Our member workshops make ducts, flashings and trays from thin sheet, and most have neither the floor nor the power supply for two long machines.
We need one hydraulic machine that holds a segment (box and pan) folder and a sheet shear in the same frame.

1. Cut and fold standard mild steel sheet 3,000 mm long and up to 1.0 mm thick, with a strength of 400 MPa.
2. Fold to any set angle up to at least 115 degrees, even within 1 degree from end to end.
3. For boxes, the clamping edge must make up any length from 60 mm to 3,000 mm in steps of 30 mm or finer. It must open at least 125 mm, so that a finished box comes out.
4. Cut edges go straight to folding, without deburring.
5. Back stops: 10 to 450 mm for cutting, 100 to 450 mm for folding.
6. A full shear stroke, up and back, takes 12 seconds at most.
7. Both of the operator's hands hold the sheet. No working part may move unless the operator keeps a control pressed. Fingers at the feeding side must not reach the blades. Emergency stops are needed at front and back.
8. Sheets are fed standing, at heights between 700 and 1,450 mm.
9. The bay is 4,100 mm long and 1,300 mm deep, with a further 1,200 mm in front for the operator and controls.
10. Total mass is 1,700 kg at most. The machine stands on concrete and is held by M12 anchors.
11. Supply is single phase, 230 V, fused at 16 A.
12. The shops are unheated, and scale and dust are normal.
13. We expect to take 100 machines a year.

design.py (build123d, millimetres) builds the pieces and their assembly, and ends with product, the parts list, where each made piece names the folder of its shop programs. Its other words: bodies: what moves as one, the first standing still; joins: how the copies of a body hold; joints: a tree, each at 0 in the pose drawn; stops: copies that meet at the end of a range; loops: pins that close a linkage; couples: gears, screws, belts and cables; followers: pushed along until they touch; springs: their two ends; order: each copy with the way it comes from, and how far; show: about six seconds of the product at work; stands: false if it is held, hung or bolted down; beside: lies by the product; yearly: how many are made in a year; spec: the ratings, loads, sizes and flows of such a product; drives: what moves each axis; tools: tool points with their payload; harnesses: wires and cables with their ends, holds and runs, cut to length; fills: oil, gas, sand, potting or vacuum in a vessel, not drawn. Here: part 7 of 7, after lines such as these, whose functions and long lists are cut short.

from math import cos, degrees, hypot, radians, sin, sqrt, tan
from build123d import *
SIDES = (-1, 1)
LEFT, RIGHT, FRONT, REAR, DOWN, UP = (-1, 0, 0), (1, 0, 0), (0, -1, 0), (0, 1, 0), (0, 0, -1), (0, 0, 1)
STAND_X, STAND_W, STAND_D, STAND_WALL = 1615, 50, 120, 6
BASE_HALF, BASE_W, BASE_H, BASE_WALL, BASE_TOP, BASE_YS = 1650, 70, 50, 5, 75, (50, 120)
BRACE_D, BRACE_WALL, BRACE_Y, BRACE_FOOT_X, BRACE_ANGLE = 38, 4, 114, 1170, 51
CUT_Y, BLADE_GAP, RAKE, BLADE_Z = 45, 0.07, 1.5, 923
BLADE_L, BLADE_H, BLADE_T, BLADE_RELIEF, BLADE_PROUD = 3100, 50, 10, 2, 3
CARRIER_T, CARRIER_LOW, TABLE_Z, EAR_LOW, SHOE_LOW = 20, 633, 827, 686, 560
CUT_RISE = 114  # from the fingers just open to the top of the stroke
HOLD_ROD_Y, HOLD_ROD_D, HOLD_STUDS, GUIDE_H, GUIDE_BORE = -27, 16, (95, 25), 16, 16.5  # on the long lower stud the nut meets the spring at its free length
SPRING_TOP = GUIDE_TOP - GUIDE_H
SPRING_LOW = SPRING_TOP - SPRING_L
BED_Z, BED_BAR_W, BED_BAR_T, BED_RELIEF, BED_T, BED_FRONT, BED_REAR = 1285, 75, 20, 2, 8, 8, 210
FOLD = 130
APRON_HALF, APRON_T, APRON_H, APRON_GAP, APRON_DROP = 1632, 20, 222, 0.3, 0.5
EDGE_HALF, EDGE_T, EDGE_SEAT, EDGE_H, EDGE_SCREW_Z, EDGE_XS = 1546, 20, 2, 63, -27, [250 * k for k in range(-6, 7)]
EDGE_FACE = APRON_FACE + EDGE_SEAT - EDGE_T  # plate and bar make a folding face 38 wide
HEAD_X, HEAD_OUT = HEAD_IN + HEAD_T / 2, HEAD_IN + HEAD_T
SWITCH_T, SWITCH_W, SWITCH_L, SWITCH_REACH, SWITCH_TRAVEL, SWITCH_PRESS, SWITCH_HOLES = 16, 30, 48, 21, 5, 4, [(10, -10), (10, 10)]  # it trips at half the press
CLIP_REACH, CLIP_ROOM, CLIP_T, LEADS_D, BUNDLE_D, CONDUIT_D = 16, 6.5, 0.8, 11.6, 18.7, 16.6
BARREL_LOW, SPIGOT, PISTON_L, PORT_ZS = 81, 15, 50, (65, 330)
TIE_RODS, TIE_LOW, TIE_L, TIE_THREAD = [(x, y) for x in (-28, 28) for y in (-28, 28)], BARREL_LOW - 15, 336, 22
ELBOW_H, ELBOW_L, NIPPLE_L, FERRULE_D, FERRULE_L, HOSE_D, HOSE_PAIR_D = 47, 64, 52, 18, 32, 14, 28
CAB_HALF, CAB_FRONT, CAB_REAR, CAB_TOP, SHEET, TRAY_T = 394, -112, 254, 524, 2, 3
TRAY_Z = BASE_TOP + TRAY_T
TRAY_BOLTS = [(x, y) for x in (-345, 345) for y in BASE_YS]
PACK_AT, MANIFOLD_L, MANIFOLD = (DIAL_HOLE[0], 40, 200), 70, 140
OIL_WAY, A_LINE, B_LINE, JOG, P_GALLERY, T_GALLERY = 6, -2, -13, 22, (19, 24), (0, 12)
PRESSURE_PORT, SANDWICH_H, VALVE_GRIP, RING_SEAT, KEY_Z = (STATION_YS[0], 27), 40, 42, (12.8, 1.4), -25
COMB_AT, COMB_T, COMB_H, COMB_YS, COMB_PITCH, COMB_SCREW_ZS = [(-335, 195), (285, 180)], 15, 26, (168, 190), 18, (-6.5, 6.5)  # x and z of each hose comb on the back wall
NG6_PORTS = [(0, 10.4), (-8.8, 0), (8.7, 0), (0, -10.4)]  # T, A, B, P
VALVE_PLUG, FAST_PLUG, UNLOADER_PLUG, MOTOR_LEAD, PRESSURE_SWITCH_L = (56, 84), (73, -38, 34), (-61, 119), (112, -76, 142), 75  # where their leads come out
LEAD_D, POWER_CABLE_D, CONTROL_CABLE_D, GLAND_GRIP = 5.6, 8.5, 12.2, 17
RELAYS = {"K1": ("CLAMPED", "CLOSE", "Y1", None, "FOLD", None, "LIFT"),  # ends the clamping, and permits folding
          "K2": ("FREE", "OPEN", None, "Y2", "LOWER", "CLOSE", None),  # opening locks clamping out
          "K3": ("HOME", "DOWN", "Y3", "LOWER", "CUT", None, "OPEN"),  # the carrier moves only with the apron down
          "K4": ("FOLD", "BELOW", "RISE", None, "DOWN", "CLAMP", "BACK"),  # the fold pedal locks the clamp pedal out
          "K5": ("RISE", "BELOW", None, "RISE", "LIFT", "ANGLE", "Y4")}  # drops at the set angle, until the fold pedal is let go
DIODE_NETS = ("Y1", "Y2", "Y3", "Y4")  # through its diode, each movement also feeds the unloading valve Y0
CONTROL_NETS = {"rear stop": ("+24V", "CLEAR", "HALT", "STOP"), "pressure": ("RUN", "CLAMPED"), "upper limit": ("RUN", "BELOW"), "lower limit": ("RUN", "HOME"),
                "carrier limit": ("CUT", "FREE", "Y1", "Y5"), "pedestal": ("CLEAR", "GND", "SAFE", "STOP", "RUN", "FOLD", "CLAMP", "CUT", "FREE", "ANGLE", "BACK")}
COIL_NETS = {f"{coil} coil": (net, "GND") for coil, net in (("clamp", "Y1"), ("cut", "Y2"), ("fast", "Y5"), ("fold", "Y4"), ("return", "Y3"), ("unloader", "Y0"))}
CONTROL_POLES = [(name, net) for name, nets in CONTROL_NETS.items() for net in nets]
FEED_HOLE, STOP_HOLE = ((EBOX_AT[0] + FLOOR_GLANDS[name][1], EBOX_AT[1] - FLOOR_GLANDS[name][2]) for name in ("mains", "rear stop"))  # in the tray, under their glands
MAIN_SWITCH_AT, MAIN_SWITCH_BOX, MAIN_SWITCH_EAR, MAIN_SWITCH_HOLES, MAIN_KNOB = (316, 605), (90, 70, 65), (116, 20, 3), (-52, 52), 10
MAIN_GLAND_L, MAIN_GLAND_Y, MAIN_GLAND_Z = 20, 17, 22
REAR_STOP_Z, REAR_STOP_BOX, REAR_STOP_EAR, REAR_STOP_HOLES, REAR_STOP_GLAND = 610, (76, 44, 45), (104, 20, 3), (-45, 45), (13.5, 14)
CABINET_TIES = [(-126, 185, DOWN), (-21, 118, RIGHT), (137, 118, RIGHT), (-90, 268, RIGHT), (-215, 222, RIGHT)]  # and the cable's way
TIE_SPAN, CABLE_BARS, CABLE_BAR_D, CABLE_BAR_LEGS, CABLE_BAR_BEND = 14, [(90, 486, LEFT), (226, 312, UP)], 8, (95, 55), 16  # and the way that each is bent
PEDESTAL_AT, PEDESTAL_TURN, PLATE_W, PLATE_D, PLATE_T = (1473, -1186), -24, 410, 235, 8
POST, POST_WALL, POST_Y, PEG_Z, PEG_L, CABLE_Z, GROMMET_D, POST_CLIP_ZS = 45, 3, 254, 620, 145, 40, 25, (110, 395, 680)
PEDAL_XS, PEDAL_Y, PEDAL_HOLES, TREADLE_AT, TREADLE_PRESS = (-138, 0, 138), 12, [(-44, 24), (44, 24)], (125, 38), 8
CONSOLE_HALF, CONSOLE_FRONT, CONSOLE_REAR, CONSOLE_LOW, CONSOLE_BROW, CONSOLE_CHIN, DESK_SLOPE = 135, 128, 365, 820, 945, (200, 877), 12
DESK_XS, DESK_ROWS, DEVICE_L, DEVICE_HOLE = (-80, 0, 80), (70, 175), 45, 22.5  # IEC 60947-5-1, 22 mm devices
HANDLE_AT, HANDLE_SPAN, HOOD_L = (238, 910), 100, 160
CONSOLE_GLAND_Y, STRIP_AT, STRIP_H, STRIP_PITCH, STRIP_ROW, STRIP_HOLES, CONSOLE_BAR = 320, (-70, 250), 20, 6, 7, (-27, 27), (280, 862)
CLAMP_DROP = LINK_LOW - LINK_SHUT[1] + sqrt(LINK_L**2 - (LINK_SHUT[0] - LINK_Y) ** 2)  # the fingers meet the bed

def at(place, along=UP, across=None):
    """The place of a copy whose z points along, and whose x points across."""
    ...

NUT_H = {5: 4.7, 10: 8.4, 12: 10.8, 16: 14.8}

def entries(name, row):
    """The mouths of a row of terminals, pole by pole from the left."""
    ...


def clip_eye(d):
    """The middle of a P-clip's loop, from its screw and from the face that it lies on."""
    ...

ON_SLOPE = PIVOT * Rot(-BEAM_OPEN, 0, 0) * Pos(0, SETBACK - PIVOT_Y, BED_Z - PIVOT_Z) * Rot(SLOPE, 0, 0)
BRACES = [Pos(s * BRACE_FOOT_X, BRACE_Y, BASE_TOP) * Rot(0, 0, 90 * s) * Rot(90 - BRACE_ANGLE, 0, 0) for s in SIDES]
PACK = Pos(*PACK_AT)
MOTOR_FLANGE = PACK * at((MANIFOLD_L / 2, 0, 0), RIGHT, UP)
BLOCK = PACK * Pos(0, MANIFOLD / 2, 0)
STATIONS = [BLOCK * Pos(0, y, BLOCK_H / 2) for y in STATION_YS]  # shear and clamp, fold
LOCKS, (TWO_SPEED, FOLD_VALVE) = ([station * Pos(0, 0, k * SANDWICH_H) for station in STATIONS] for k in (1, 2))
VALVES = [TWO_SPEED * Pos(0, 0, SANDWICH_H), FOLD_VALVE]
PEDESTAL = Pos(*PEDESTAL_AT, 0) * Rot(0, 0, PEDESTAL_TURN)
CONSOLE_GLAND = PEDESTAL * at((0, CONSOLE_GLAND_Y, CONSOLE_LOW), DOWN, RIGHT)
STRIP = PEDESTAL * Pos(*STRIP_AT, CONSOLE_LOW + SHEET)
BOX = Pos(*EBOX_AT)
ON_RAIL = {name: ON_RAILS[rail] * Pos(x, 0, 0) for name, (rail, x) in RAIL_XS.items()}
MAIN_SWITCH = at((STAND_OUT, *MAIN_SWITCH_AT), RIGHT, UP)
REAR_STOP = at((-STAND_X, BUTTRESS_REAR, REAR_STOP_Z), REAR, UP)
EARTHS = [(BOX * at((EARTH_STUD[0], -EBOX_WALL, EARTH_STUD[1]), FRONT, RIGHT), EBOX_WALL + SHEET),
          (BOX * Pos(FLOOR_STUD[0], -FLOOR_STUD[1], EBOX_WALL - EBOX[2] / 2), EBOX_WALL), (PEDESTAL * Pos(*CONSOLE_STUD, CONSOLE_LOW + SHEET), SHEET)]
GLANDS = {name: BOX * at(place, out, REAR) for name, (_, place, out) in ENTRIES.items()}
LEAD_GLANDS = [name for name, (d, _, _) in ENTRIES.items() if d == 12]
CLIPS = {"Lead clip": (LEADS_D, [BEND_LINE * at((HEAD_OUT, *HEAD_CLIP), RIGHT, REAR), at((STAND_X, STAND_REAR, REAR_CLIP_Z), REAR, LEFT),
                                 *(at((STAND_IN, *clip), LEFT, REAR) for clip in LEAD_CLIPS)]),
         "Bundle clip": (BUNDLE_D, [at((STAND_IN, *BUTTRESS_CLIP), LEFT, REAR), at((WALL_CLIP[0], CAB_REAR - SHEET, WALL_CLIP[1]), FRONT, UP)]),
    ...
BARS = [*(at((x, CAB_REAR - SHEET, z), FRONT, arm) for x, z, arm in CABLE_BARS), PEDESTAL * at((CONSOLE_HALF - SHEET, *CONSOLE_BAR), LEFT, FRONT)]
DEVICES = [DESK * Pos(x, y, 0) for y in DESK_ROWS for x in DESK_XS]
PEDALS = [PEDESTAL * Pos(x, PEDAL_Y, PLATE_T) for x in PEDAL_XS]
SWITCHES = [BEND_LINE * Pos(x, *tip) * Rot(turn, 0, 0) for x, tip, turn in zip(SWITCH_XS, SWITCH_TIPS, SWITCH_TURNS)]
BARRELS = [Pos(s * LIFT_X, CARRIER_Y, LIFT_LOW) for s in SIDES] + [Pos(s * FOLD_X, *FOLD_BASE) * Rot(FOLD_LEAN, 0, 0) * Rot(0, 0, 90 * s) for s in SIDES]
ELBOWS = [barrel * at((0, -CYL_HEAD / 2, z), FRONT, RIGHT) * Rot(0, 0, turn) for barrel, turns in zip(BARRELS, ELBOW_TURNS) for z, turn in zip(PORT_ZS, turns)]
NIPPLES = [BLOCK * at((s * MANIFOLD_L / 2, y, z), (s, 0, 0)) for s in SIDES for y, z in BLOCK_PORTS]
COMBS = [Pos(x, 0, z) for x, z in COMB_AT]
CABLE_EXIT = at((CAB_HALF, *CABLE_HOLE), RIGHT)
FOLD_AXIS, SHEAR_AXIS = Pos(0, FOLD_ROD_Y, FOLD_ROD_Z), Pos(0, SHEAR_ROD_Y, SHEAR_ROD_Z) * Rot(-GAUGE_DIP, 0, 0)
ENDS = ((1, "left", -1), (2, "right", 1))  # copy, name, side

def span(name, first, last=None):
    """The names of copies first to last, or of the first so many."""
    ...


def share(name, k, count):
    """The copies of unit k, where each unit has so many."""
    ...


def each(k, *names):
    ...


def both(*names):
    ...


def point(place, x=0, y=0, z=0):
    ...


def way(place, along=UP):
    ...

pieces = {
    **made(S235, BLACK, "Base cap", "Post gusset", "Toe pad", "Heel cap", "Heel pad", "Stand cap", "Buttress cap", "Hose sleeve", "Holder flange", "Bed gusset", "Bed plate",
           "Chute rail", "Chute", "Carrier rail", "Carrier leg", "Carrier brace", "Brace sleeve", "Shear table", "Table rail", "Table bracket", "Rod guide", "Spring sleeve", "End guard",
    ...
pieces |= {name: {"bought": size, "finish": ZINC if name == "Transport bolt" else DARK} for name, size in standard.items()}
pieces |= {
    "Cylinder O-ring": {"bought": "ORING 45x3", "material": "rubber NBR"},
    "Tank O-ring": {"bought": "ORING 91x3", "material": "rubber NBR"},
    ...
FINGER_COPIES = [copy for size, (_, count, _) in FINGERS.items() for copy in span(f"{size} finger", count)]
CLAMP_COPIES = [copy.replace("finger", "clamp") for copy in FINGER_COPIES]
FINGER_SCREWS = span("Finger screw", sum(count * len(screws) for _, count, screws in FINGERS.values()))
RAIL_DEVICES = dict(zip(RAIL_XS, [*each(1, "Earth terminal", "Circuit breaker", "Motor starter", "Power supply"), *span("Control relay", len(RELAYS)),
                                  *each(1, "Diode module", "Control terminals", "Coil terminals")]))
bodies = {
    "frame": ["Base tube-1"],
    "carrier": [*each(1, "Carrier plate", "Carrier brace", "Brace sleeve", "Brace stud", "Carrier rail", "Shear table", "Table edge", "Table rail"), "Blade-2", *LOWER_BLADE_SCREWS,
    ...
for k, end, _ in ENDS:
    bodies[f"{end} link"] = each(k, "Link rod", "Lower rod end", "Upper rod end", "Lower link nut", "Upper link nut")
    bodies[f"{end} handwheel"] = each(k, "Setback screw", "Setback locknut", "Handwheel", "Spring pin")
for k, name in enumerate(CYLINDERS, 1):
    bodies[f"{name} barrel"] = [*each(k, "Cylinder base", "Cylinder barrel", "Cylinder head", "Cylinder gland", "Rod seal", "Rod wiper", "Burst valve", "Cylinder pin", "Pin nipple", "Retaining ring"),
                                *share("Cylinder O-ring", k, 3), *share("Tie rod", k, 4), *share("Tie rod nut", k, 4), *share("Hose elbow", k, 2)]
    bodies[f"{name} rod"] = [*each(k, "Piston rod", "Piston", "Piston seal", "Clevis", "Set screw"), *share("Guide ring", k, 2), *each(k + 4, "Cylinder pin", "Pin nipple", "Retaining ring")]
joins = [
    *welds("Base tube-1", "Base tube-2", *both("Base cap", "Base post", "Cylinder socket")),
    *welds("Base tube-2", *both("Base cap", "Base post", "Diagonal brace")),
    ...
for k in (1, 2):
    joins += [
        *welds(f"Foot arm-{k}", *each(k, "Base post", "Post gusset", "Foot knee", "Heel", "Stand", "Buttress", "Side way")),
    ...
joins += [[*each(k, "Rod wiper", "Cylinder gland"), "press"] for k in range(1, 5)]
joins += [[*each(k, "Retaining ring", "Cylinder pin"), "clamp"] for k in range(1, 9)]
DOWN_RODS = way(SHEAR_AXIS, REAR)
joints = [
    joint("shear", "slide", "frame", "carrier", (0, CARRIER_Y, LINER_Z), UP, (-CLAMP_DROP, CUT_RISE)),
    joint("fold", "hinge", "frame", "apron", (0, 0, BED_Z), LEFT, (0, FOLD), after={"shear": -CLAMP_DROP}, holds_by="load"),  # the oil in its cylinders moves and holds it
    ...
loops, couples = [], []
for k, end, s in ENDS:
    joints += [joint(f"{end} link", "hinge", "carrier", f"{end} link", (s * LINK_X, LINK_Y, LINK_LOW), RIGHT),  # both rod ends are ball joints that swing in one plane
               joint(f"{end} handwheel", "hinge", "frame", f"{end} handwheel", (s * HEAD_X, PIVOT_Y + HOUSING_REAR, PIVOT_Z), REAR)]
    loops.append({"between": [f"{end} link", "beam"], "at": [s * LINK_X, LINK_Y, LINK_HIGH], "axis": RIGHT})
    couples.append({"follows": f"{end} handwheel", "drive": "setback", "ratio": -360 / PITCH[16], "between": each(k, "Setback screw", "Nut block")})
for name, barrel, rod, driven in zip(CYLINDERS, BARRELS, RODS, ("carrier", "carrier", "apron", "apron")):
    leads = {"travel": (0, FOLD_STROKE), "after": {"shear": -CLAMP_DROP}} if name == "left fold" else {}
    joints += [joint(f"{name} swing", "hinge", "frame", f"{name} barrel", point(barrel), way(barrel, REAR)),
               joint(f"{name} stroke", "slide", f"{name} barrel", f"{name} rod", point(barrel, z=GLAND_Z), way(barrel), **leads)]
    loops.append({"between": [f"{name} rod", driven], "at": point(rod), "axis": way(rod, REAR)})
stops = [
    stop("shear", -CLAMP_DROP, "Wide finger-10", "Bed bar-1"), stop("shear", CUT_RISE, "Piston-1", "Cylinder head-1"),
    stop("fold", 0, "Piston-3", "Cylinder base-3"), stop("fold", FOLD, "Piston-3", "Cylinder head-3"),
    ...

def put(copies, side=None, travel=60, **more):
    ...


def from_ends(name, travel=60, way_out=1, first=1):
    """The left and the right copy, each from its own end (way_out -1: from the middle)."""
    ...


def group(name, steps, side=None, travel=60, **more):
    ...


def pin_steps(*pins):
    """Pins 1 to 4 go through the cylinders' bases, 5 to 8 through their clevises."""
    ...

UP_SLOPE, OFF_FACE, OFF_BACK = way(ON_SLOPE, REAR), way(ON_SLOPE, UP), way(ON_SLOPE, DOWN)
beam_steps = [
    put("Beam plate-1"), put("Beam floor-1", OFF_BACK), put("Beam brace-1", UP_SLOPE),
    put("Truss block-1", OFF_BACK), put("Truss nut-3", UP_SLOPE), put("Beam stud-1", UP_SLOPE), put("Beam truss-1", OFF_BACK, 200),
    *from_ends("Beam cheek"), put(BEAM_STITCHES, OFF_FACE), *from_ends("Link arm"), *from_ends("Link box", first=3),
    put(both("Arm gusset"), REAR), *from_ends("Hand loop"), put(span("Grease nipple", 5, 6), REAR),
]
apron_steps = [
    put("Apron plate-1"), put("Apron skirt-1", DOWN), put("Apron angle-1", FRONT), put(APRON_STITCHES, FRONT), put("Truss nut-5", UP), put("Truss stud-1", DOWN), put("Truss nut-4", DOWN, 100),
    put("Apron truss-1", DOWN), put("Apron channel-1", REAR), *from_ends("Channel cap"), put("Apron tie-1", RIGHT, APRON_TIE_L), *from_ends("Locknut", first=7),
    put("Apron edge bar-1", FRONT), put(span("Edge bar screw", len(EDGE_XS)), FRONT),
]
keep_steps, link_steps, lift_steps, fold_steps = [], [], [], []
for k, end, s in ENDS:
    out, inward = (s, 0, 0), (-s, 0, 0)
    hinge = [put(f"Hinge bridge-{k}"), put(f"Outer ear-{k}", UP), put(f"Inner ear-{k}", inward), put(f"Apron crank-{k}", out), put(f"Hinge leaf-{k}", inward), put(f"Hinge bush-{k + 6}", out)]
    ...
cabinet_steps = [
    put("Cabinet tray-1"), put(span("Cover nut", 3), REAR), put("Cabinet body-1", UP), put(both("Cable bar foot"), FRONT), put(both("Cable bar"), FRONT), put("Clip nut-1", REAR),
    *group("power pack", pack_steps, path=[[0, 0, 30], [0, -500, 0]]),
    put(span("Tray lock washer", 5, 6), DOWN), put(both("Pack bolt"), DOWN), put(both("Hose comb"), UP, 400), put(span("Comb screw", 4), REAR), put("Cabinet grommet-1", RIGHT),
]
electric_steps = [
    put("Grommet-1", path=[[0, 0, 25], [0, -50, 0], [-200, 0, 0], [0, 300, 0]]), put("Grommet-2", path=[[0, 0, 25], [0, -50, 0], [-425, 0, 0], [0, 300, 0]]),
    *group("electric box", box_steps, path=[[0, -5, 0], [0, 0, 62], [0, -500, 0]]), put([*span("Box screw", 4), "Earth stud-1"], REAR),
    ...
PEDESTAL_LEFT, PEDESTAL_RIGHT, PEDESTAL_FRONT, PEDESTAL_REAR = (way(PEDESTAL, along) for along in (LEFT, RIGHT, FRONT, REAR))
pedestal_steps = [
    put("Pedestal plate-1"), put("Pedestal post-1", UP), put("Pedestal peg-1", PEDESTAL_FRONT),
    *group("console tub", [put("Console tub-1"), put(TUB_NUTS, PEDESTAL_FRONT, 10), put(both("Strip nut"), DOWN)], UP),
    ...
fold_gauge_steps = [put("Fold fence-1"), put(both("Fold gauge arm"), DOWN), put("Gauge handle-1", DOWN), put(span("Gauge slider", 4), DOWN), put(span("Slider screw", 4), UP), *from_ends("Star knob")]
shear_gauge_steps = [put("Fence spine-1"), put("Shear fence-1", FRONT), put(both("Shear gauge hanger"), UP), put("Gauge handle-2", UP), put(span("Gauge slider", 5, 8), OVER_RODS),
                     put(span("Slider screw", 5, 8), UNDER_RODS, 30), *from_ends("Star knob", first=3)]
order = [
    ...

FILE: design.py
    put(both("Locknut"), UP), *(put(copies, path=[[0, 0, -110], [0, -150, 0]]) for copies in (both("Seat washer"), span("Locknut", 3, 4))),
    *fold_steps, *pin_steps(3, 4), *group("apron", apron_steps, FRONT, 150), *from_ends("Hinge pin"), put(span("Set screw", 5, 6), UP), *pin_steps(7, 8),
    put(both("Dial spacer"), RIGHT), put("Trip arm-1", RIGHT), put("Angle dial-1", RIGHT), put([*both("Dial screw"), "Thumb screw-1"], RIGHT),
    *(step for k, switch in enumerate(SWITCHES, 1)
      for step in group(f"switch {k}", [put(f"Switch plate-{k}"), put(each(k, "Limit switch", "Switch plunger"), RIGHT), put(share("Switch screw", k, 2), RIGHT)], path=[way(switch, (0, 20, 0)), [60, 0, 0]])),
    put(span("Switch plate screw", 6), RIGHT),
    *link_steps, *from_ends("Nut block", way_out=-1), *group("beam", beam_steps, UP, 200), *from_ends("Link bolt", 90, first=3),
    *from_ends("Pivot sleeve", way_out=-1), *from_ends("Nut block plate"), *from_ends("Pivot bolt", 120), *from_ends("Large washer", way_out=-1), *from_ends("Locknut", way_out=-1, first=5),
    *from_ends("Setback locknut"), put(both("Setback screw"), REAR), put(both("Handwheel"), REAR), *from_ends("Spring pin"),
    *(put(copy, OFF_FACE) for copy in FINGER_COPIES), put(CLAMP_COPIES, path=[way(ON_SLOPE, (0, 0, -30)), [0, 500, 0]]), put(FINGER_SCREWS, OFF_FACE),
    put(both("Gauge rod"), REAR, 100), put(both("Socket set screw"), UP, 30), *group("fold gauge", fold_gauge_steps, REAR, 400),
    put(span("Large washer", 3, 4), REAR), put(both("Gauge stop bolt"), REAR),
    put(both("Shear gauge rod"), DOWN_RODS, 100), put(span("Socket set screw", 3, 4), path=[way(SHEAR_AXIS, (0, 0, -30)), way(SHEAR_AXIS, (0, 750, 0))]),
    *group("shear gauge", shear_gauge_steps, DOWN_RODS, 400), put(span("Large washer", 5, 6), DOWN_RODS), put(span("Gauge stop bolt", 3, 4), DOWN_RODS),
    *(put(copy, path=[[-45, 0, 0], [0, 400, 0]]) for copy in ("Hose clip-1", "Clip screw-22")),
    put(span("Base rivet nut", 4), UP), *group("power unit", cabinet_steps, FRONT, 600),
    *(put(f"{name}-{k}", path=[[0, 0, 22], [0, CAB_FRONT + 30 - y, 0], [0, 0, 30], [0, -400, 0]]) for name in ("Tray lock washer", "Tray bolt")
      for k, (_, y) in reversed(list(enumerate(TRAY_BOLTS, 1)))),
    *electric_steps, *group("pedestal", pedestal_steps, FRONT, 300),
    put("Console back-1", PEDESTAL_REAR), put(span("Console screw", 4), PEDESTAL_REAR),
    put("Electric box lid-1", path=[[0, -30, 0], [0, 0, 50], [0, -500, 0]]), put(span("Lid screw", 4), path=[[0, -30, 0], [0, 0, 50], [0, -500, 0]]),
    put("Cabinet cover-1", path=[[0, 0, 20], [0, -600, 0]]), put(span("Cover screw", 3), FRONT),
]

# Supplies: 230 V 13 A from the mains lead to the main switch on the right stand, then in conduit behind the base to the breaker, the starter and the 24 V 4 A supply.
# Motor: from the starter's overload relay, by the motor lead. Its contactor is latched by the pump button and dropped by either emergency stop or the power switch.
# Each emergency stop breaks both sides of the contactor's coil, so that no one short or stuck contact defeats it. They also break the current of every valve. The rear one has its own lead to the terminals.
# Coils Y0 to Y5, 24 V: through a pedal and then the relays K1 to K5, by their own leads, with a suppressor in each plug. Nothing moves unless a pedal is held.
# Fold pedal: raises the clamped work's apron to the set angle, and in automatic brings it back. Clamp pedal: lowers a raised apron, else clamps. Cut pedal: opens or cuts.
# Switches, by their own leads to the terminals: the upper limit opens at the set angle, the lower one closes with the apron down, the pressure switch closes and ends the clamping,
# and the carrier's opens before the blades cross, unless the selector stands at shear. A broken lead stops the movement that its switch permits.
# The carrier's switch also feeds Y5, which lets the beam close fast, until the fingers are 42 open; from there, and with a broken lead, they close at 9 mm/s.
# Pedals, selectors, buttons and lamps, 24 V: by the pedestal cable to the terminals. Its twelfth core earths the console.


def end_at(copy, by, place, along=UP, pins=()):
    named = {"pins": {str(k): point(place, *pin) for k, pin in enumerate(pins, 1)}} if pins else {}
    return {"on": copy, "by": by, "at": point(place), "out": way(place, along), **named}


def hold(place, along=UP, **holder):
    return {"at": point(place), "along": way(place, along), **holder}


def terminals(device, row, first=0, count=None):
    """A row of screw terminals on a rail, or so many of its entries."""
    mouths = entries(device, row)[first:][:count]
    middle = (mouths[0] + mouths[-1]) / 2
    return end_at(RAIL_DEVICES[device], "ferrule", ON_RAIL[device] * Pos(middle), UP if middle.Z > 0 else DOWN, [mouth - middle for mouth in mouths])


def field_terminals(name, side="field"):
    """The terminals of one lead."""
    if name in COIL_NETS:
        return terminals("coils", side, 2 * list(COIL_NETS).index(name), 2)
    return terminals("control", side, CONTROL_POLES.index((name, CONTROL_NETS[name][0])), len(CONTROL_NETS[name]))


def in_box(x, depth, z):
    return point(BOX, x, -depth, z)


def gland(name):
    copies = {"mains": "Power gland-1", "motor": "Power gland-2", "pedestal": "Cable gland-1", **dict(zip(LEAD_GLANDS, span("Lead gland", len(LEAD_GLANDS))))}
    return hold(GLANDS[name] * Pos(0, 0, GLAND_GRIP), by=copies[name])


def stripped(place, depth):
    """Where a cable's jacket ends, so far inside its gland."""
    return hold(place * Pos(0, 0, -depth), DOWN, by="strip")


def cabinet_tie(k, d):
    x, z, along = CABINET_TIES[k]
    return hold(Pos(x, CAB_REAR - SHEET - d / 2 - 0.3, z), along, tie="Cabinet body-1")


def alongside(axis, turn, *diameters):
    """Where a lead lies against a round piece on that axis, turned so far round it."""
    return axis * Rot(0, 0, turn) * Pos(sum(diameters) / 2 + 0.3, 0, 0)


def bar_tie(k, leg, turn, d):
    """Along the stem (leg 0) or the arm of cable bar k."""
    stem, arm = CABLE_BAR_LEGS
    axis = at((0.7 * arm, 0, stem), RIGHT, REAR) if leg else Pos(0, 0, 0.7 * stem)
    return hold(alongside(BARS[k - 1] * axis, turn, CABLE_BAR_D, d), tie=f"Cable bar-{k}")


def brace_tie(k, z, turn, d, along=RIGHT):
    axis = BRACES[k - 1] * Pos(0, 0, (z - BASE_TOP) / sin(radians(BRACE_ANGLE)))
    return hold(Pos(alongside(axis, turn, BRACE_D, d).position), along, tie=f"Diagonal brace-{k}")


def ferrule_tie(turn):
    """Along the lower fitting of the right lift cylinder."""
    return hold(alongside(ELBOWS[2] * at((ELBOW_L - FERRULE_L / 2, 0, ELBOW_H), RIGHT, FRONT), turn, FERRULE_D, HOSE_PAIR_D), tie="Hose elbow-3")


def rod_binding(along):
    """Tape round the hose pair and the foot of a tie rod, behind the left lift cylinder."""
    foot = BARRELS[0] * Pos(*TIE_RODS[3], BARREL_LOW + HOSE_PAIR_D / 2 + 4)
    return hold(Pos(alongside(foot, 75, 10, HOSE_PAIR_D).position), along, by="tape", on="Tie rod-4")


def clipped(name, k):
    d, places = CLIPS[name]
    reach, height = clip_eye(d)
    return hold(places[k - 1] * Pos(reach, 0, height), REAR, by=f"{name}-{k}")


def harness(name, ends, runs, holds=None, after="Rear stop screw-2", **conductors):
    return {"name": name, "after": after, "ends": ends, "holds": holds or {}, "runs": runs, **conductors}


def cable(kind, d, start, end, nets, colours, amps):
    return {"kind": kind, "d": d, "from": start, "to": end, "cores": [[net, str(k), str(k), colour, amps] for k, (net, colour) in enumerate(zip(nets, colours), 1)]}


def lead(start, end, nets, amps=0.1):
    size = {2: 0.75, 4: 0.5}[len(nets)]
    return cable(f"{len(nets)}x{size} black cable", LEAD_D, start, end, nets, ("brown", "blue", "black", "white"), amps)


def power_cable(start, end, nets):
    return cable("3x2.5 black cable", POWER_CABLE_D, start, end, (*nets, "PE"), ("brown", "blue", "green-yellow"), 13)


def wires(start, end, nets, size="2.5 mm2", colours=("brown", "blue"), amps=13):
    return [[net, f"{start}.{k}", f"{end}.{k}", f"{size} {colour}", amps] for k, (net, colour) in enumerate(zip(nets, colours), 1)]


def hoses(k, bundle, onward, tails, **holds):
    """The four hoses to end k leave the comb as one tied bundle. Two part from it at the lift cylinder; the other two go on through the buttress to the fold cylinder."""
    ends, runs = {}, [{"via": ["gather", *bundle, "lift"], "cover": "ties"}, {"via": ["lift", *onward], "cover": "ties"}]
    for n, (line, tail) in enumerate(tails.items()):
        nipple, elbow = 4 * k - 3 + n, 2 * k + (0, -1, 4, 3)[n]
        valve, seat = NIPPLES[nipple - 1] * Pos(0, 0, NIPPLE_L), COMBS[k - 1] * Pos(0, COMB_YS[n // 2], -SIDES[n % 2] * COMB_PITCH / 2)
        ends[f"{line} valve"] = end_at(f"Hose nipple-{nipple}", "fitting", valve)
        ends[f"{line} port"] = end_at(f"Hose elbow-{elbow}", "fitting", ELBOWS[elbow - 1] * Pos(ELBOW_L, 0, ELBOW_H), RIGHT)
        holds[f"{line} comb"] = hold(seat, RIGHT, by=f"Hose comb-{k}")
        before, after = (round((seat.position - spot).length + 1) for spot in (valve.position, Vector(holds["gather"]["at"])))
        runs += [[f"{line} valve", before, f"{line} comb", after, "gather"], [("lift", onward[-1])[n // 2], *tail, f"{line} port"]]
    return harness(f"{ENDS[k - 1][1].title()} hoses", ends, runs, holds, after="Tray bolt-4",
                   cables=[{"kind": "black hydraulic hose DN6", "d": HOSE_D, "from": f"{line} valve", "to": f"{line} port"} for line in tails])


def unit_lead(name, end, route, inside, amps, **ties):
    """The lead that a coil or switch comes with, through its gland to its terminals."""
    return harness(f"{name.capitalize()} lead", {"unit": end, "terminals": field_terminals(name)}, [["unit", *route, "gland", inside, "terminals"]], {"gland": gland(name), **ties},
                   cables=[lead("unit", "terminals", (CONTROL_NETS | COIL_NETS)[name], amps)])


def breakout(place, along):
    return hold(Pos(*place), Vector(along).normalized())

def valve_plug(k, s):
    return end_at(f"Solenoid valve-{k}", "lead", VALVES[k - 1] * Pos(s * VALVE_PLUG[0], 0, VALVE_PLUG[1]))


def earth_stud(k, out):
    earth = EARTHS[k - 1][0]
    return end_at(f"Earth stud-{k}", "ring M5", earth * Pos(0, 0, NUT_H[5]), out) | {"row": way(earth)}


def main_switch(s):
    return end_at("Main switch-1", "lead", MAIN_SWITCH * Pos(-MAIN_SWITCH_BOX[0] / 2 - MAIN_GLAND_L, s * MAIN_GLAND_Y, MAIN_GLAND_Z), LEFT)


ONTO_BRACE, UP_BRACE, PAST_BRACE = way(Rot(0, 35, 0), LEFT), way(BRACES[0]), way(Rot(0, 5, 20), RIGHT)
harnesses = [
    hoses(1, [443, [-666, 122, 179], [-781, 78, 180]],
          [191, "rod", 278, [-1180, 122, 197], "low", 108, "middle", 194, "high"],
          {"clamp": [316, [-945, 14, 198], [-992, -10, 231]], "cut": [184, [-950, -15, 184]],
           "return": [712, [-1540, 160, 535], [-1572, 198, 585], [-1615, 222, 616], [-1775, 205, 770], [-1795, 175, 900]],
           "fold": [493, [-1540, 175, 528], [-1572, 218, 583], [-1615, 243, 616], [-1770, 298, 735]]},
          gather=breakout((-450, 170, 194), (-1, -0.12, -0.05)), lift=breakout((-875, 42, 187), (-1, -0.2, 0.12)), rod=rod_binding(way(Rot(0, -6, -15), LEFT)),
          low=brace_tie(1, 252, 180, HOSE_PAIR_D, ONTO_BRACE), middle=brace_tie(1, 335, 180, HOSE_PAIR_D, UP_BRACE), high=brace_tie(1, 485, 180, HOSE_PAIR_D, UP_BRACE)),
    hoses(2, [494, [635, 135, 153], [745, 88, 160]],
          [208, "fitting", 281, "tie", 530, [1400, 148, 182], [1505, 222, 235], [1564, 280, 325], "clip"],
          {"clamp": [312, [955, -25, 222], [1030, -48, 285]], "cut": [185],
           "return": [722, [1552, 272, 520], [1572, 248, 598], [1615, 237, 632], [1765, 205, 760], [1792, 172, 900]],
           "fold": [508, [1562, 285, 520], [1578, 262, 585], [1615, 250, 616], [1755, 290, 715]]},
          gather=breakout((400, 176, 168), (1, -0.05, -0.15)), lift=breakout((862, 20, 184), (1, -0.5, 0.25)),
          fitting=ferrule_tie(-50), tie=brace_tie(2, 186, 203, HOSE_PAIR_D, PAST_BRACE), clip=clipped("Hose clip", 1)),
    harness("Mains lead", {"mains": {"by": "open", "at": [1790, 560, POWER_CABLE_D / 2], "out": [-0.5, -0.87, 0]}, "switch": main_switch(-1)},
            [["mains", 745, [1725, 445, 8], [1675, 355, 100], "switch"]], cables=[power_cable("mains", "switch", ("L", "N"))]),
    harness("Breaker feed", {"switch": main_switch(1), "strip": stripped(GLANDS["mains"], 14), "breaker": terminals("breaker", "in"), "earth": terminals("earth", "in", 0, 1)},
            [{"via": ["switch", 121, "clip 1", 146, "clip 2", 448, [1652, 262, 135], [1630, 205, 62], [1560, 170, 44], "clip 3", 401, "clip 4", 401, "clip 5", 401, "clip 6", 401, "clip 7", 410,
                      [-270, 180, 26], [-340, 208, 35], [*FEED_HOLE, TRAY_Z], "conduit end"], "cover": "conduit 12"},
             ["conduit end", 43, "gland", 31, "strip", 80, "breaker"], ["strip", 96, "earth"]],
            {**{f"clip {k}": clipped("Conduit clip", k) for k in range(1, 8)}, "conduit end": hold(GLANDS["mains"] * Pos(0, 0, 60)), "gland": gland("mains")},
            cables=[power_cable("switch", "strip", ("L1", "N1"))], wires=[*wires("strip", "breaker", ("L1", "N1")), ["PE", "strip.3", "earth.1", "2.5 mm2 green-yellow"]]),
    harness("Earth bond", {"terminal": terminals("earth", "out"), "stud": earth_stud(1, RIGHT)},
            [["terminal", 75, in_box(-100, 38, 86), in_box(-97, 22, 80), "stud"]], after="Earth nut-1", wires=[["PE", "terminal.1", "stud.1", "2.5 mm2 green-yellow"]]),
    harness("Starter feed", {"breaker": terminals("breaker", "out"), "starter": terminals("starter", "in"), "supply": terminals("supply", "in")},
            [["breaker", 95, in_box(-103, 60, 96), "starter"], ["starter", 95, in_box(-51, 57, 96), "supply"]],
            wires=wires("breaker", "starter", ("L2", "N2")) + wires("starter", "supply", ("L2", "N2"), amps=1)),
    harness("Motor lead", {"motor": end_at("Motor case-1", "lead", MOTOR_FLANGE * Pos(*MOTOR_LEAD), FRONT), "strip": stripped(GLANDS["motor"], 14),
                           "starter": terminals("starter", "out"), "earth": terminals("earth", "in", 1, 1)},
            [["motor", 70, "bar", 368, [232, 220, 298], [170, 244, 290], [40, 247, 268], "tie 3", 137, "tie 4", 119, "gland", 31, "strip", 54, "starter"], ["strip", 82, "earth"]],
            {"bar": bar_tie(2, 0, -90, POWER_CABLE_D), **{f"tie {k}": cabinet_tie(k, POWER_CABLE_D) for k in (3, 4)}, "gland": gland("motor")},
            cables=[power_cable("motor", "strip", ("U1", "U2"))], wires=[*wires("strip", "starter", ("U1", "U2")), ["PE", "strip.3", "earth.1", "2.5 mm2 green-yellow"]]),
    unit_lead("clamp coil", valve_plug(1, -1), [68], 150, 1.25),
    unit_lead("cut coil", valve_plug(1, 1), [95, "bar", 100], 135, 1.25, bar=bar_tie(1, 1, 160, LEAD_D)),
    unit_lead("fast coil", end_at("Two-speed valve-1", "lead", TWO_SPEED * Pos(*FAST_PLUG)), [185, [122, 115, 440], "bar", 100], 120, 0.65, bar=bar_tie(1, 1, 60, LEAD_D)),
    unit_lead("return coil", valve_plug(2, -1), [72], 90, 1.25),
    unit_lead("fold coil", valve_plug(2, 1), [118, "bar", 102], 115, 1.25, bar=bar_tie(1, 1, -15, LEAD_D)),
    unit_lead("unloader coil", end_at("Pump manifold-1", "lead", PACK * Pos(0, *UNLOADER_PLUG)), [350, [58, 20, 410], [50, 140, 432], [15, 175, 429]], 72, 0.85),
    unit_lead("pressure", end_at("Pressure switch-1", "lead", BLOCK * Pos(-MANIFOLD_L / 2 - PRESSURE_SWITCH_L, *PRESSURE_PORT), LEFT), [180, [-150, 170, 229]], 68, 0.1),
    unit_lead("rear stop", end_at("Rear stop-1", "lead", REAR_STOP * Pos(-REAR_STOP_BOX[0] / 2 - MAIN_GLAND_L, *REAR_STOP_GLAND), LEFT),
              [155, [-1586, 358, 490], "clip 1", 146, "clip 2", 410, [-1584, 300, 150], [-1555, 195, 55], "clip 3", 326, "clip 4", 326, "clip 5", 326, "clip 6", 500,
               [-350, 162, 60], [-250, 205, 50], [*STOP_HOLE, TRAY_Z]], 67, 3, **{f"clip {k}": clipped("Small clip", k) for k in range(1, 7)}),
]
for k, (x, pedal, name, nets, length) in enumerate(zip(PEDAL_XS, PEDALS, ("Fold", "Clamp", "Cut"), (("READY", "FOLD"), ("RUN", "CLAMP"), ("RUN", "CUT")), (1110, 970, 1110))):
    lane, pole = (k - 1) * 6, STRIP * Pos(STRIP_ROW, (k - 1) * 2 * STRIP_PITCH, STRIP_H)
    route = [(x / 2, POST_Y - 52, CABLE_Z), (lane, POST_Y - POST / 2, CABLE_Z), (lane, POST_Y + 6, CABLE_Z + 50), (0, POST_Y + 1.5 * lane, CONSOLE_LOW), (-30, POST_Y + 2 * lane, CONSOLE_LOW + 72)]
    harnesses.append(harness(f"{name} pedal lead", {"pedal": end_at(f"Pedal hood-{k + 1}", "lead", pedal * Pos(0, HOOD_L, CABLE_Z - PLATE_T), REAR),
                                                    "strip": end_at("Terminal strip-1", "ferrule", pole, UP, [(0, s * STRIP_PITCH / 2) for s in SIDES])},
                             [["pedal", length, *(point(PEDESTAL, *p) for p in route), "strip"]], after="Gland nut-1", cables=[lead("pedal", "strip", nets, 2.8)]))

# The loom on the mounting plate: its trunk lies before the gap between relays and terminals, and each net is one chain of wires, with twin ferrules.
PANEL = {"starter": (terminals("starter", "control"), ("SAFE", "RUN", "HALT")),
         **{f"{name} coil": (terminals(name, "coil"), (nets[0], "GND")) for name, nets in reversed(RELAYS.items())}, "supply": (terminals("supply", "out"), ("+24V", "GND")),
         **{name: (field_terminals(name, "panel"), nets) for name, nets in CONTROL_NETS.items()}, **{name: (terminals(name, "contacts"), nets[1:]) for name, nets in RELAYS.items()},
         "anodes": (terminals("diodes", "in"), DIODE_NETS), "cathode": (terminals("diodes", "out"), ("Y0",)),
         "coils": (terminals("coils", "panel"), [net for k, (feed, back) in enumerate(COIL_NETS.values()) for net in (feed, None if k else back)])}
SIGNALS, chains = ("CLAMPED", "FREE", "HOME", "BELOW", "RISE", "HALT", "STOP"), {}
for name, (_, nets) in PANEL.items():
    for k, net in enumerate(nets, 1):
        chains.setdefault(net, []).append(f"{name}.{k}")
BRANCHES = {"left": {"K1": 47, "K2": 49, "rear stop": 50, "pressure": 48, "upper limit": 49}, "middle": {"K3": 47, "K4": 49, "lower limit": 51, "carrier limit": 48},
            "right": {"K5": 47, "anodes": 49, "pedestal": 51}, "top left": {"K1 coil": 37, "K2 coil": 40, "starter": 135},
            "top right": {"K3 coil": 42, "K4 coil": 36, "K5 coil": 38, "cathode": 51}}
harnesses.append(harness(
    "Panel loom", {name: end for name, (end, _) in PANEL.items()},
    [{"via": ["right", 36, "middle", 33, "left", 125, in_box(9, 80, 20), in_box(9, 76, 75), "top left", 53, "top right"], "cover": "ties"},
     ["left", 85, in_box(-5, 88, -45), "supply"], ["right", 140, in_box(130, 86, -40), in_box(135, 72, -88), "coils"],
     *([fork, length, name] for fork, branches in BRANCHES.items() for name, length in branches.items())],
    {name: breakout(in_box(*place), RIGHT) for name, place in zip(BRANCHES, ((28, 82, -6), (60, 82, -6), (95, 82, -6), (24, 72, 101), (76, 72, 101)))},
    after="Coil terminals-1", wires=[[net, start, end, "0.75 mm2 blue", 0.3 if net in SIGNALS else 3] for net, pins in chains.items() if net for start, end in zip(pins, pins[1:])]))

LIMITS = ("upper limit", "lower limit", "carrier limit")
CONSOLE_DEVICES = dict(zip(("mode", "auto", "stop", "lamp", "power", "pump"), zip((*both("Selector"), *each(1, "Emergency stop", "Pilot lamp", "Power switch", "Pump switch")), DEVICES)))
CORE = {net: f"strip.{k}" for k, net in enumerate((*CONTROL_NETS["pedestal"], "PE"), 1)}
CORE_COLOURS = dict(zip(CORE, ("red", "black", "brown", "violet", "orange", "blue", "white", "grey", "yellow", "pink", "green", "green-yellow")))
DEVICE_PINS, POLES = [(-5, 0), (5, 0), (0, 6), (0, -6)], {"mode": 4, "stop": 4, "pump": 3}
console_links = [("CLEAR", CORE["CLEAR"], "power.1", 3), ("ON", "power.2", "stop.1", 3), ("ON", "power.2", "lamp.1", 0.1), ("SAFE", CORE["SAFE"], "stop.2", 3), ("SAFE", "stop.2", "pump.1", 0.3),
                 ("GND", CORE["GND"], "stop.3", 0.3), ("GND", "stop.3", "pump.3", 0.1), ("GND", "pump.3", "lamp.2", 0.1), ("STOP", CORE["STOP"], "stop.4", 0.3),
                 ("RUN", CORE["RUN"], "pump.2", 2.8), ("RUN", "pump.2", "pedals.3", 2.8), ("RUN", "pedals.3", "mode.1", 2.8), ("RUN", "mode.1", "pedals.5", 2.8),
                 ("READY", "mode.2", "pedals.1", 2.8), ("FOLD", CORE["FOLD"], "pedals.2", 2.8), ("CLAMP", CORE["CLAMP"], "pedals.4", 2.8),  # at fold the selector joins 1 and 2
                 ("CUT", "pedals.6", "mode.3", 2.8), ("CUT", CORE["CUT"], "mode.3", 2.8), ("FREE", CORE["FREE"], "mode.4", 0.1),  # at shear it joins 3 and 4
                 ("ANGLE", CORE["ANGLE"], "auto.1", 2.8), ("BACK", CORE["BACK"], "auto.2", 2.8)]
harnesses.append(harness(
    "Control cables",
    {"terminals": field_terminals("pedestal"), "box strip": stripped(GLANDS["pedestal"], 12), "box earth": earth_stud(2, LEFT), "strip": stripped(CONSOLE_GLAND, 18), "earth": earth_stud(3, RIGHT),
     "pedals": end_at("Terminal strip-1", "ferrule", STRIP * Pos(-STRIP_ROW, 0, STRIP_H), UP, [(0, STRIP_PITCH * (k - 2.5)) for k in range(6)]),
     **{name: end_at(copy, "ferrule", place * Pos(0, 0, -DEVICE_L), DOWN, DEVICE_PINS[:POLES.get(name, 2)]) for name, (copy, place) in CONSOLE_DEVICES.items()},
     **{name: end_at(f"Limit switch-{k}", "lead", place * Pos(0, SWITCH_REACH + SWITCH_L, 0), REAR) for k, (name, place) in enumerate(zip(LIMITS, SWITCHES), 1)},
     **{f"{name} input": field_terminals(name) for name in LIMITS}},
    [["terminals", 41, "box strip", 29, "gland", 88, "tie 0"], ["box strip", 90, in_box(98, 46, -80), in_box(104, 64, -92), "box earth"], ["strip", 80, "earth"],
     *([f"{name} input", 67, f"{name} gland", outside, "tie 0"] for name, outside in zip(LIMITS, (120, 120, 108))),
     {"via": ["tie 0", 142, "tie 1", 159, "tie 2", 160, "wall", 961, point(CABLE_EXIT), [750, 196, 140], [1090, 156, 170], "brace", 480, [1430, 190, 170], [1555, 218, 245], "stand"], "cover": "ties"},
     {"via": ["stand", 148, "low", 146, "middle", 146, "high", 150, [1580, 188, 850], "rear", 272, [1625, 250, 990], [1672, 306, 1022], "head"], "cover": "ties"},
     ["head", 335, [1685, 255, 1260], "upper limit"], ["head", 305, [1690, 265, 1215], [1699, 180, 1255], "lower limit"],
     ["rear", 245, [1612, 200, 962], [1642, 222, 925], [1668, 215, 862], "carrier limit"],
     ["stand", 580, [1545, 222, 530], [1615, 222, 604], [1685, 210, 530], "drop", 1630, [1680, 190, 200], [1735, 150, 80], [1800, 95, 12], [1895, -125, 7], [1925, -300, 7], [1850, -540, 7],
      [1628, -825, 10], "post foot", 285, "post middle", 285, "post head", 131, "console", 35, "strip", 110, "bar"],
     *([start, length, name] for name, start, length in zip((*CONSOLE_DEVICES, "pedals"), ("bar",) * 3 + ("strip",) * 4, (147, 85, 85, 135, 100, 135, 135)))],
    {"gland": gland("pedestal"), **{f"{name} gland": gland(name) for name in LIMITS}, **{f"tie {k}": cabinet_tie(k, BUNDLE_D) for k in range(3)}, "wall": clipped("Bundle clip", 2),
     "brace": brace_tie(2, 172, 0, BUNDLE_D), "stand": clipped("Bundle clip", 1), **{name: clipped("Lead clip", k) for k, name in enumerate(("head", "rear", "high", "middle", "low"), 1)},
     **{name: clipped("Cable clip", k) for k, name in enumerate(("post foot", "post middle", "post head", "drop"), 1)},
     "console": hold(CONSOLE_GLAND * Pos(0, 0, GLAND_GRIP), by="Cable gland-2"), "bar": bar_tie(3, 1, 70, CONTROL_CABLE_D)},
    after="@pedestal", wires=[*wires("box strip", "terminals", CONTROL_NETS["pedestal"], "1 mm2", CORE_COLOURS.values(), 3),
                              *([net, start, end, f"1 mm2 {CORE_COLOURS.get(net, 'pink')}", amps] for net, start, end, amps in console_links),
                              *(["PE", side + CORE["PE"], f"{side}earth.1", "1 mm2 green-yellow"] for side in ("box ", ""))],
    cables=[cable("12x1 grey trailing cable", CONTROL_CABLE_D, "box strip", "strip", CORE, CORE_COLOURS.values(), 3), *(lead(name, f"{name} input", CONTROL_NETS[name], amps) for name, amps in zip(LIMITS, (0.1, 0.1, 0.65)))]))

# Pump to the fold valve, cut valve to its left hose, and each port of a cylinder to its side of the piston.
oil_ways = [(point(BLOCK, P_GALLERY[0], 3, P_GALLERY[1]), point(STATIONS[1], *NG6_PORTS[3], -2)), (point(STATIONS[0], *NG6_PORTS[2], -2), point(NIPPLES[1], z=NIPPLE_L - 2)),
            (point(ELBOWS[0], ELBOW_L - 2, 0, ELBOW_H), point(BARRELS[0], z=BARREL_LOW + 20)), (point(ELBOWS[1], ELBOW_L - 2, 0, ELBOW_H), point(BARRELS[0], 20, 0, BARREL_LOW + 150))]

product = {
    "name": "Hydraulic segment folding machine with shear",
    "yearly": 100,
    "pieces": pieces,
    "bodies": bodies,
    "joins": joins,
    "joints": joints,
    "loops": loops,
    "couples": couples,
    "stops": stops,
    "followers": [{"joint": "hold-down", "between": ["Hold-down strip-1", "Shear table-1"], "toward": -1},
                  {"joint": "upper limit", "between": ["Switch plunger-1", "Trip arm-1"], "toward": -1},
                  {"joint": "lower limit", "between": ["Switch plunger-2", "Apron crank-2"], "toward": -1},
                  {"joint": "carrier limit", "between": ["Switch plunger-3", "Leg head-2"], "toward": -1}],
    "springs": [{"copy": f"Hold-down spring-{k}", "from": ["hold-down", [s * STAND_X, HOLD_ROD_Y, SPRING_LOW]], "to": ["frame", [s * STAND_X, HOLD_ROD_Y, SPRING_TOP]]} for k, _, s in ENDS],
    "drives": [{"joint": "shear", "by": ["Cylinder barrel-1", "Piston-1"], "rated": 26900, "peak": 39200, "speed": 36, "brake": True},  # each pair's brake is its hydraulic lock
               {"joint": "left fold stroke", "by": ["Cylinder barrel-3", "Piston-3"], "rated": 26900, "peak": 39200, "speed": 36, "brake": True},
               {"joint": "pump", "by": ["Motor case-1", "Motor shaft-1"], "rated": 7.5, "peak": 13, "speed": 16800, "brake": False}],
    "tools": [{"on": "Shear table-1", "at": [0, -100, TABLE_Z], "payload_kg": 37},
              {"on": "Apron edge bar-1", "at": [0, EDGE_FACE + EDGE_T / 2, BED_Z - APRON_DROP], "payload_kg": 37}],  # a sheet 3100 x 1250 x 1.2
    "fills": [{"in": "Oil tank-1", "of": "mineral oil", "litres": 5}],
    "stands": True,  # in use four M12 foundation bolts hold it as well
    "beside": ["Pedestal plate-1"],
    "harnesses": harnesses,
    "order": order,
    "show": [{"move": {"cut pedal": TREADLE_PRESS, "shear": CUT_RISE, "setback": 1, "pump": 1440}, "seconds": 1.6},
             {"move": {"cut pedal": 0, "clamp pedal": TREADLE_PRESS, "shear": -CLAMP_DROP, "setback": 1, "fold gauge": -200, "shear gauge": -150, "pump": 2880}, "seconds": 1.4},
             {"move": {"clamp pedal": 0, "fold pedal": TREADLE_PRESS, "fold": FOLD, "pump": 4320}, "seconds": 1.8},
             {"move": {"fold": 0, "pump": 5760}, "seconds": 1.2},
             {"move": {"fold pedal": 0, "cut pedal": TREADLE_PRESS, "shear": 0, "setback": 0, "fold gauge": 0, "shear gauge": 0}, "seconds": 0.5},
             {"move": {"cut pedal": 0}, "seconds": 0.2}],
    "spec": {
        "size": [3650, None, 1640], "volts": 230, "watts": 2200,
        "grams": 1540000,
        "mates": [["Valve block-1", "NG6 subplate", point(STATIONS[1]), UP], ["Motor case-1", "IEC 90 B14 motor"], ["Cylinder base-1", "G1/4 port"], ["Cylinder head-1", "G1/4 port"]],
        "work": [{"drive": "left fold stroke", "by": "fluid", "out": "fold", "travel": FOLD, "newtons": 650000, "rated": 39200},
                 {"drive": "shear", "by": "fluid", "out": "shear", "travel": CUT_RISE, "newtons": 6000, "rated": 39200}],
        "loads": [{"in": "Cylinder barrel-1", "bar": 100}, {"in": "Cylinder barrel-3", "bar": 100}, {"on": "Blade-1", "newtons": 6000, "way": UP, "at": [0, CUT_Y + 1, BLADE_Z - BLADE_H / 2]},
                  {"on": "Bed bar-1", "newtons": 30000, "way": DOWN}, {"on": "Head plate-1", "newtons": 16000, "way": [0, -0.88, -0.47], "at": [-HEAD_X, -11, BED_Z - 6]}],
        "flows": [{"of": "mineral oil", "bar": 100, "in": start, "out": end, "bore": 4} for start, end in oil_ways],
    },
}
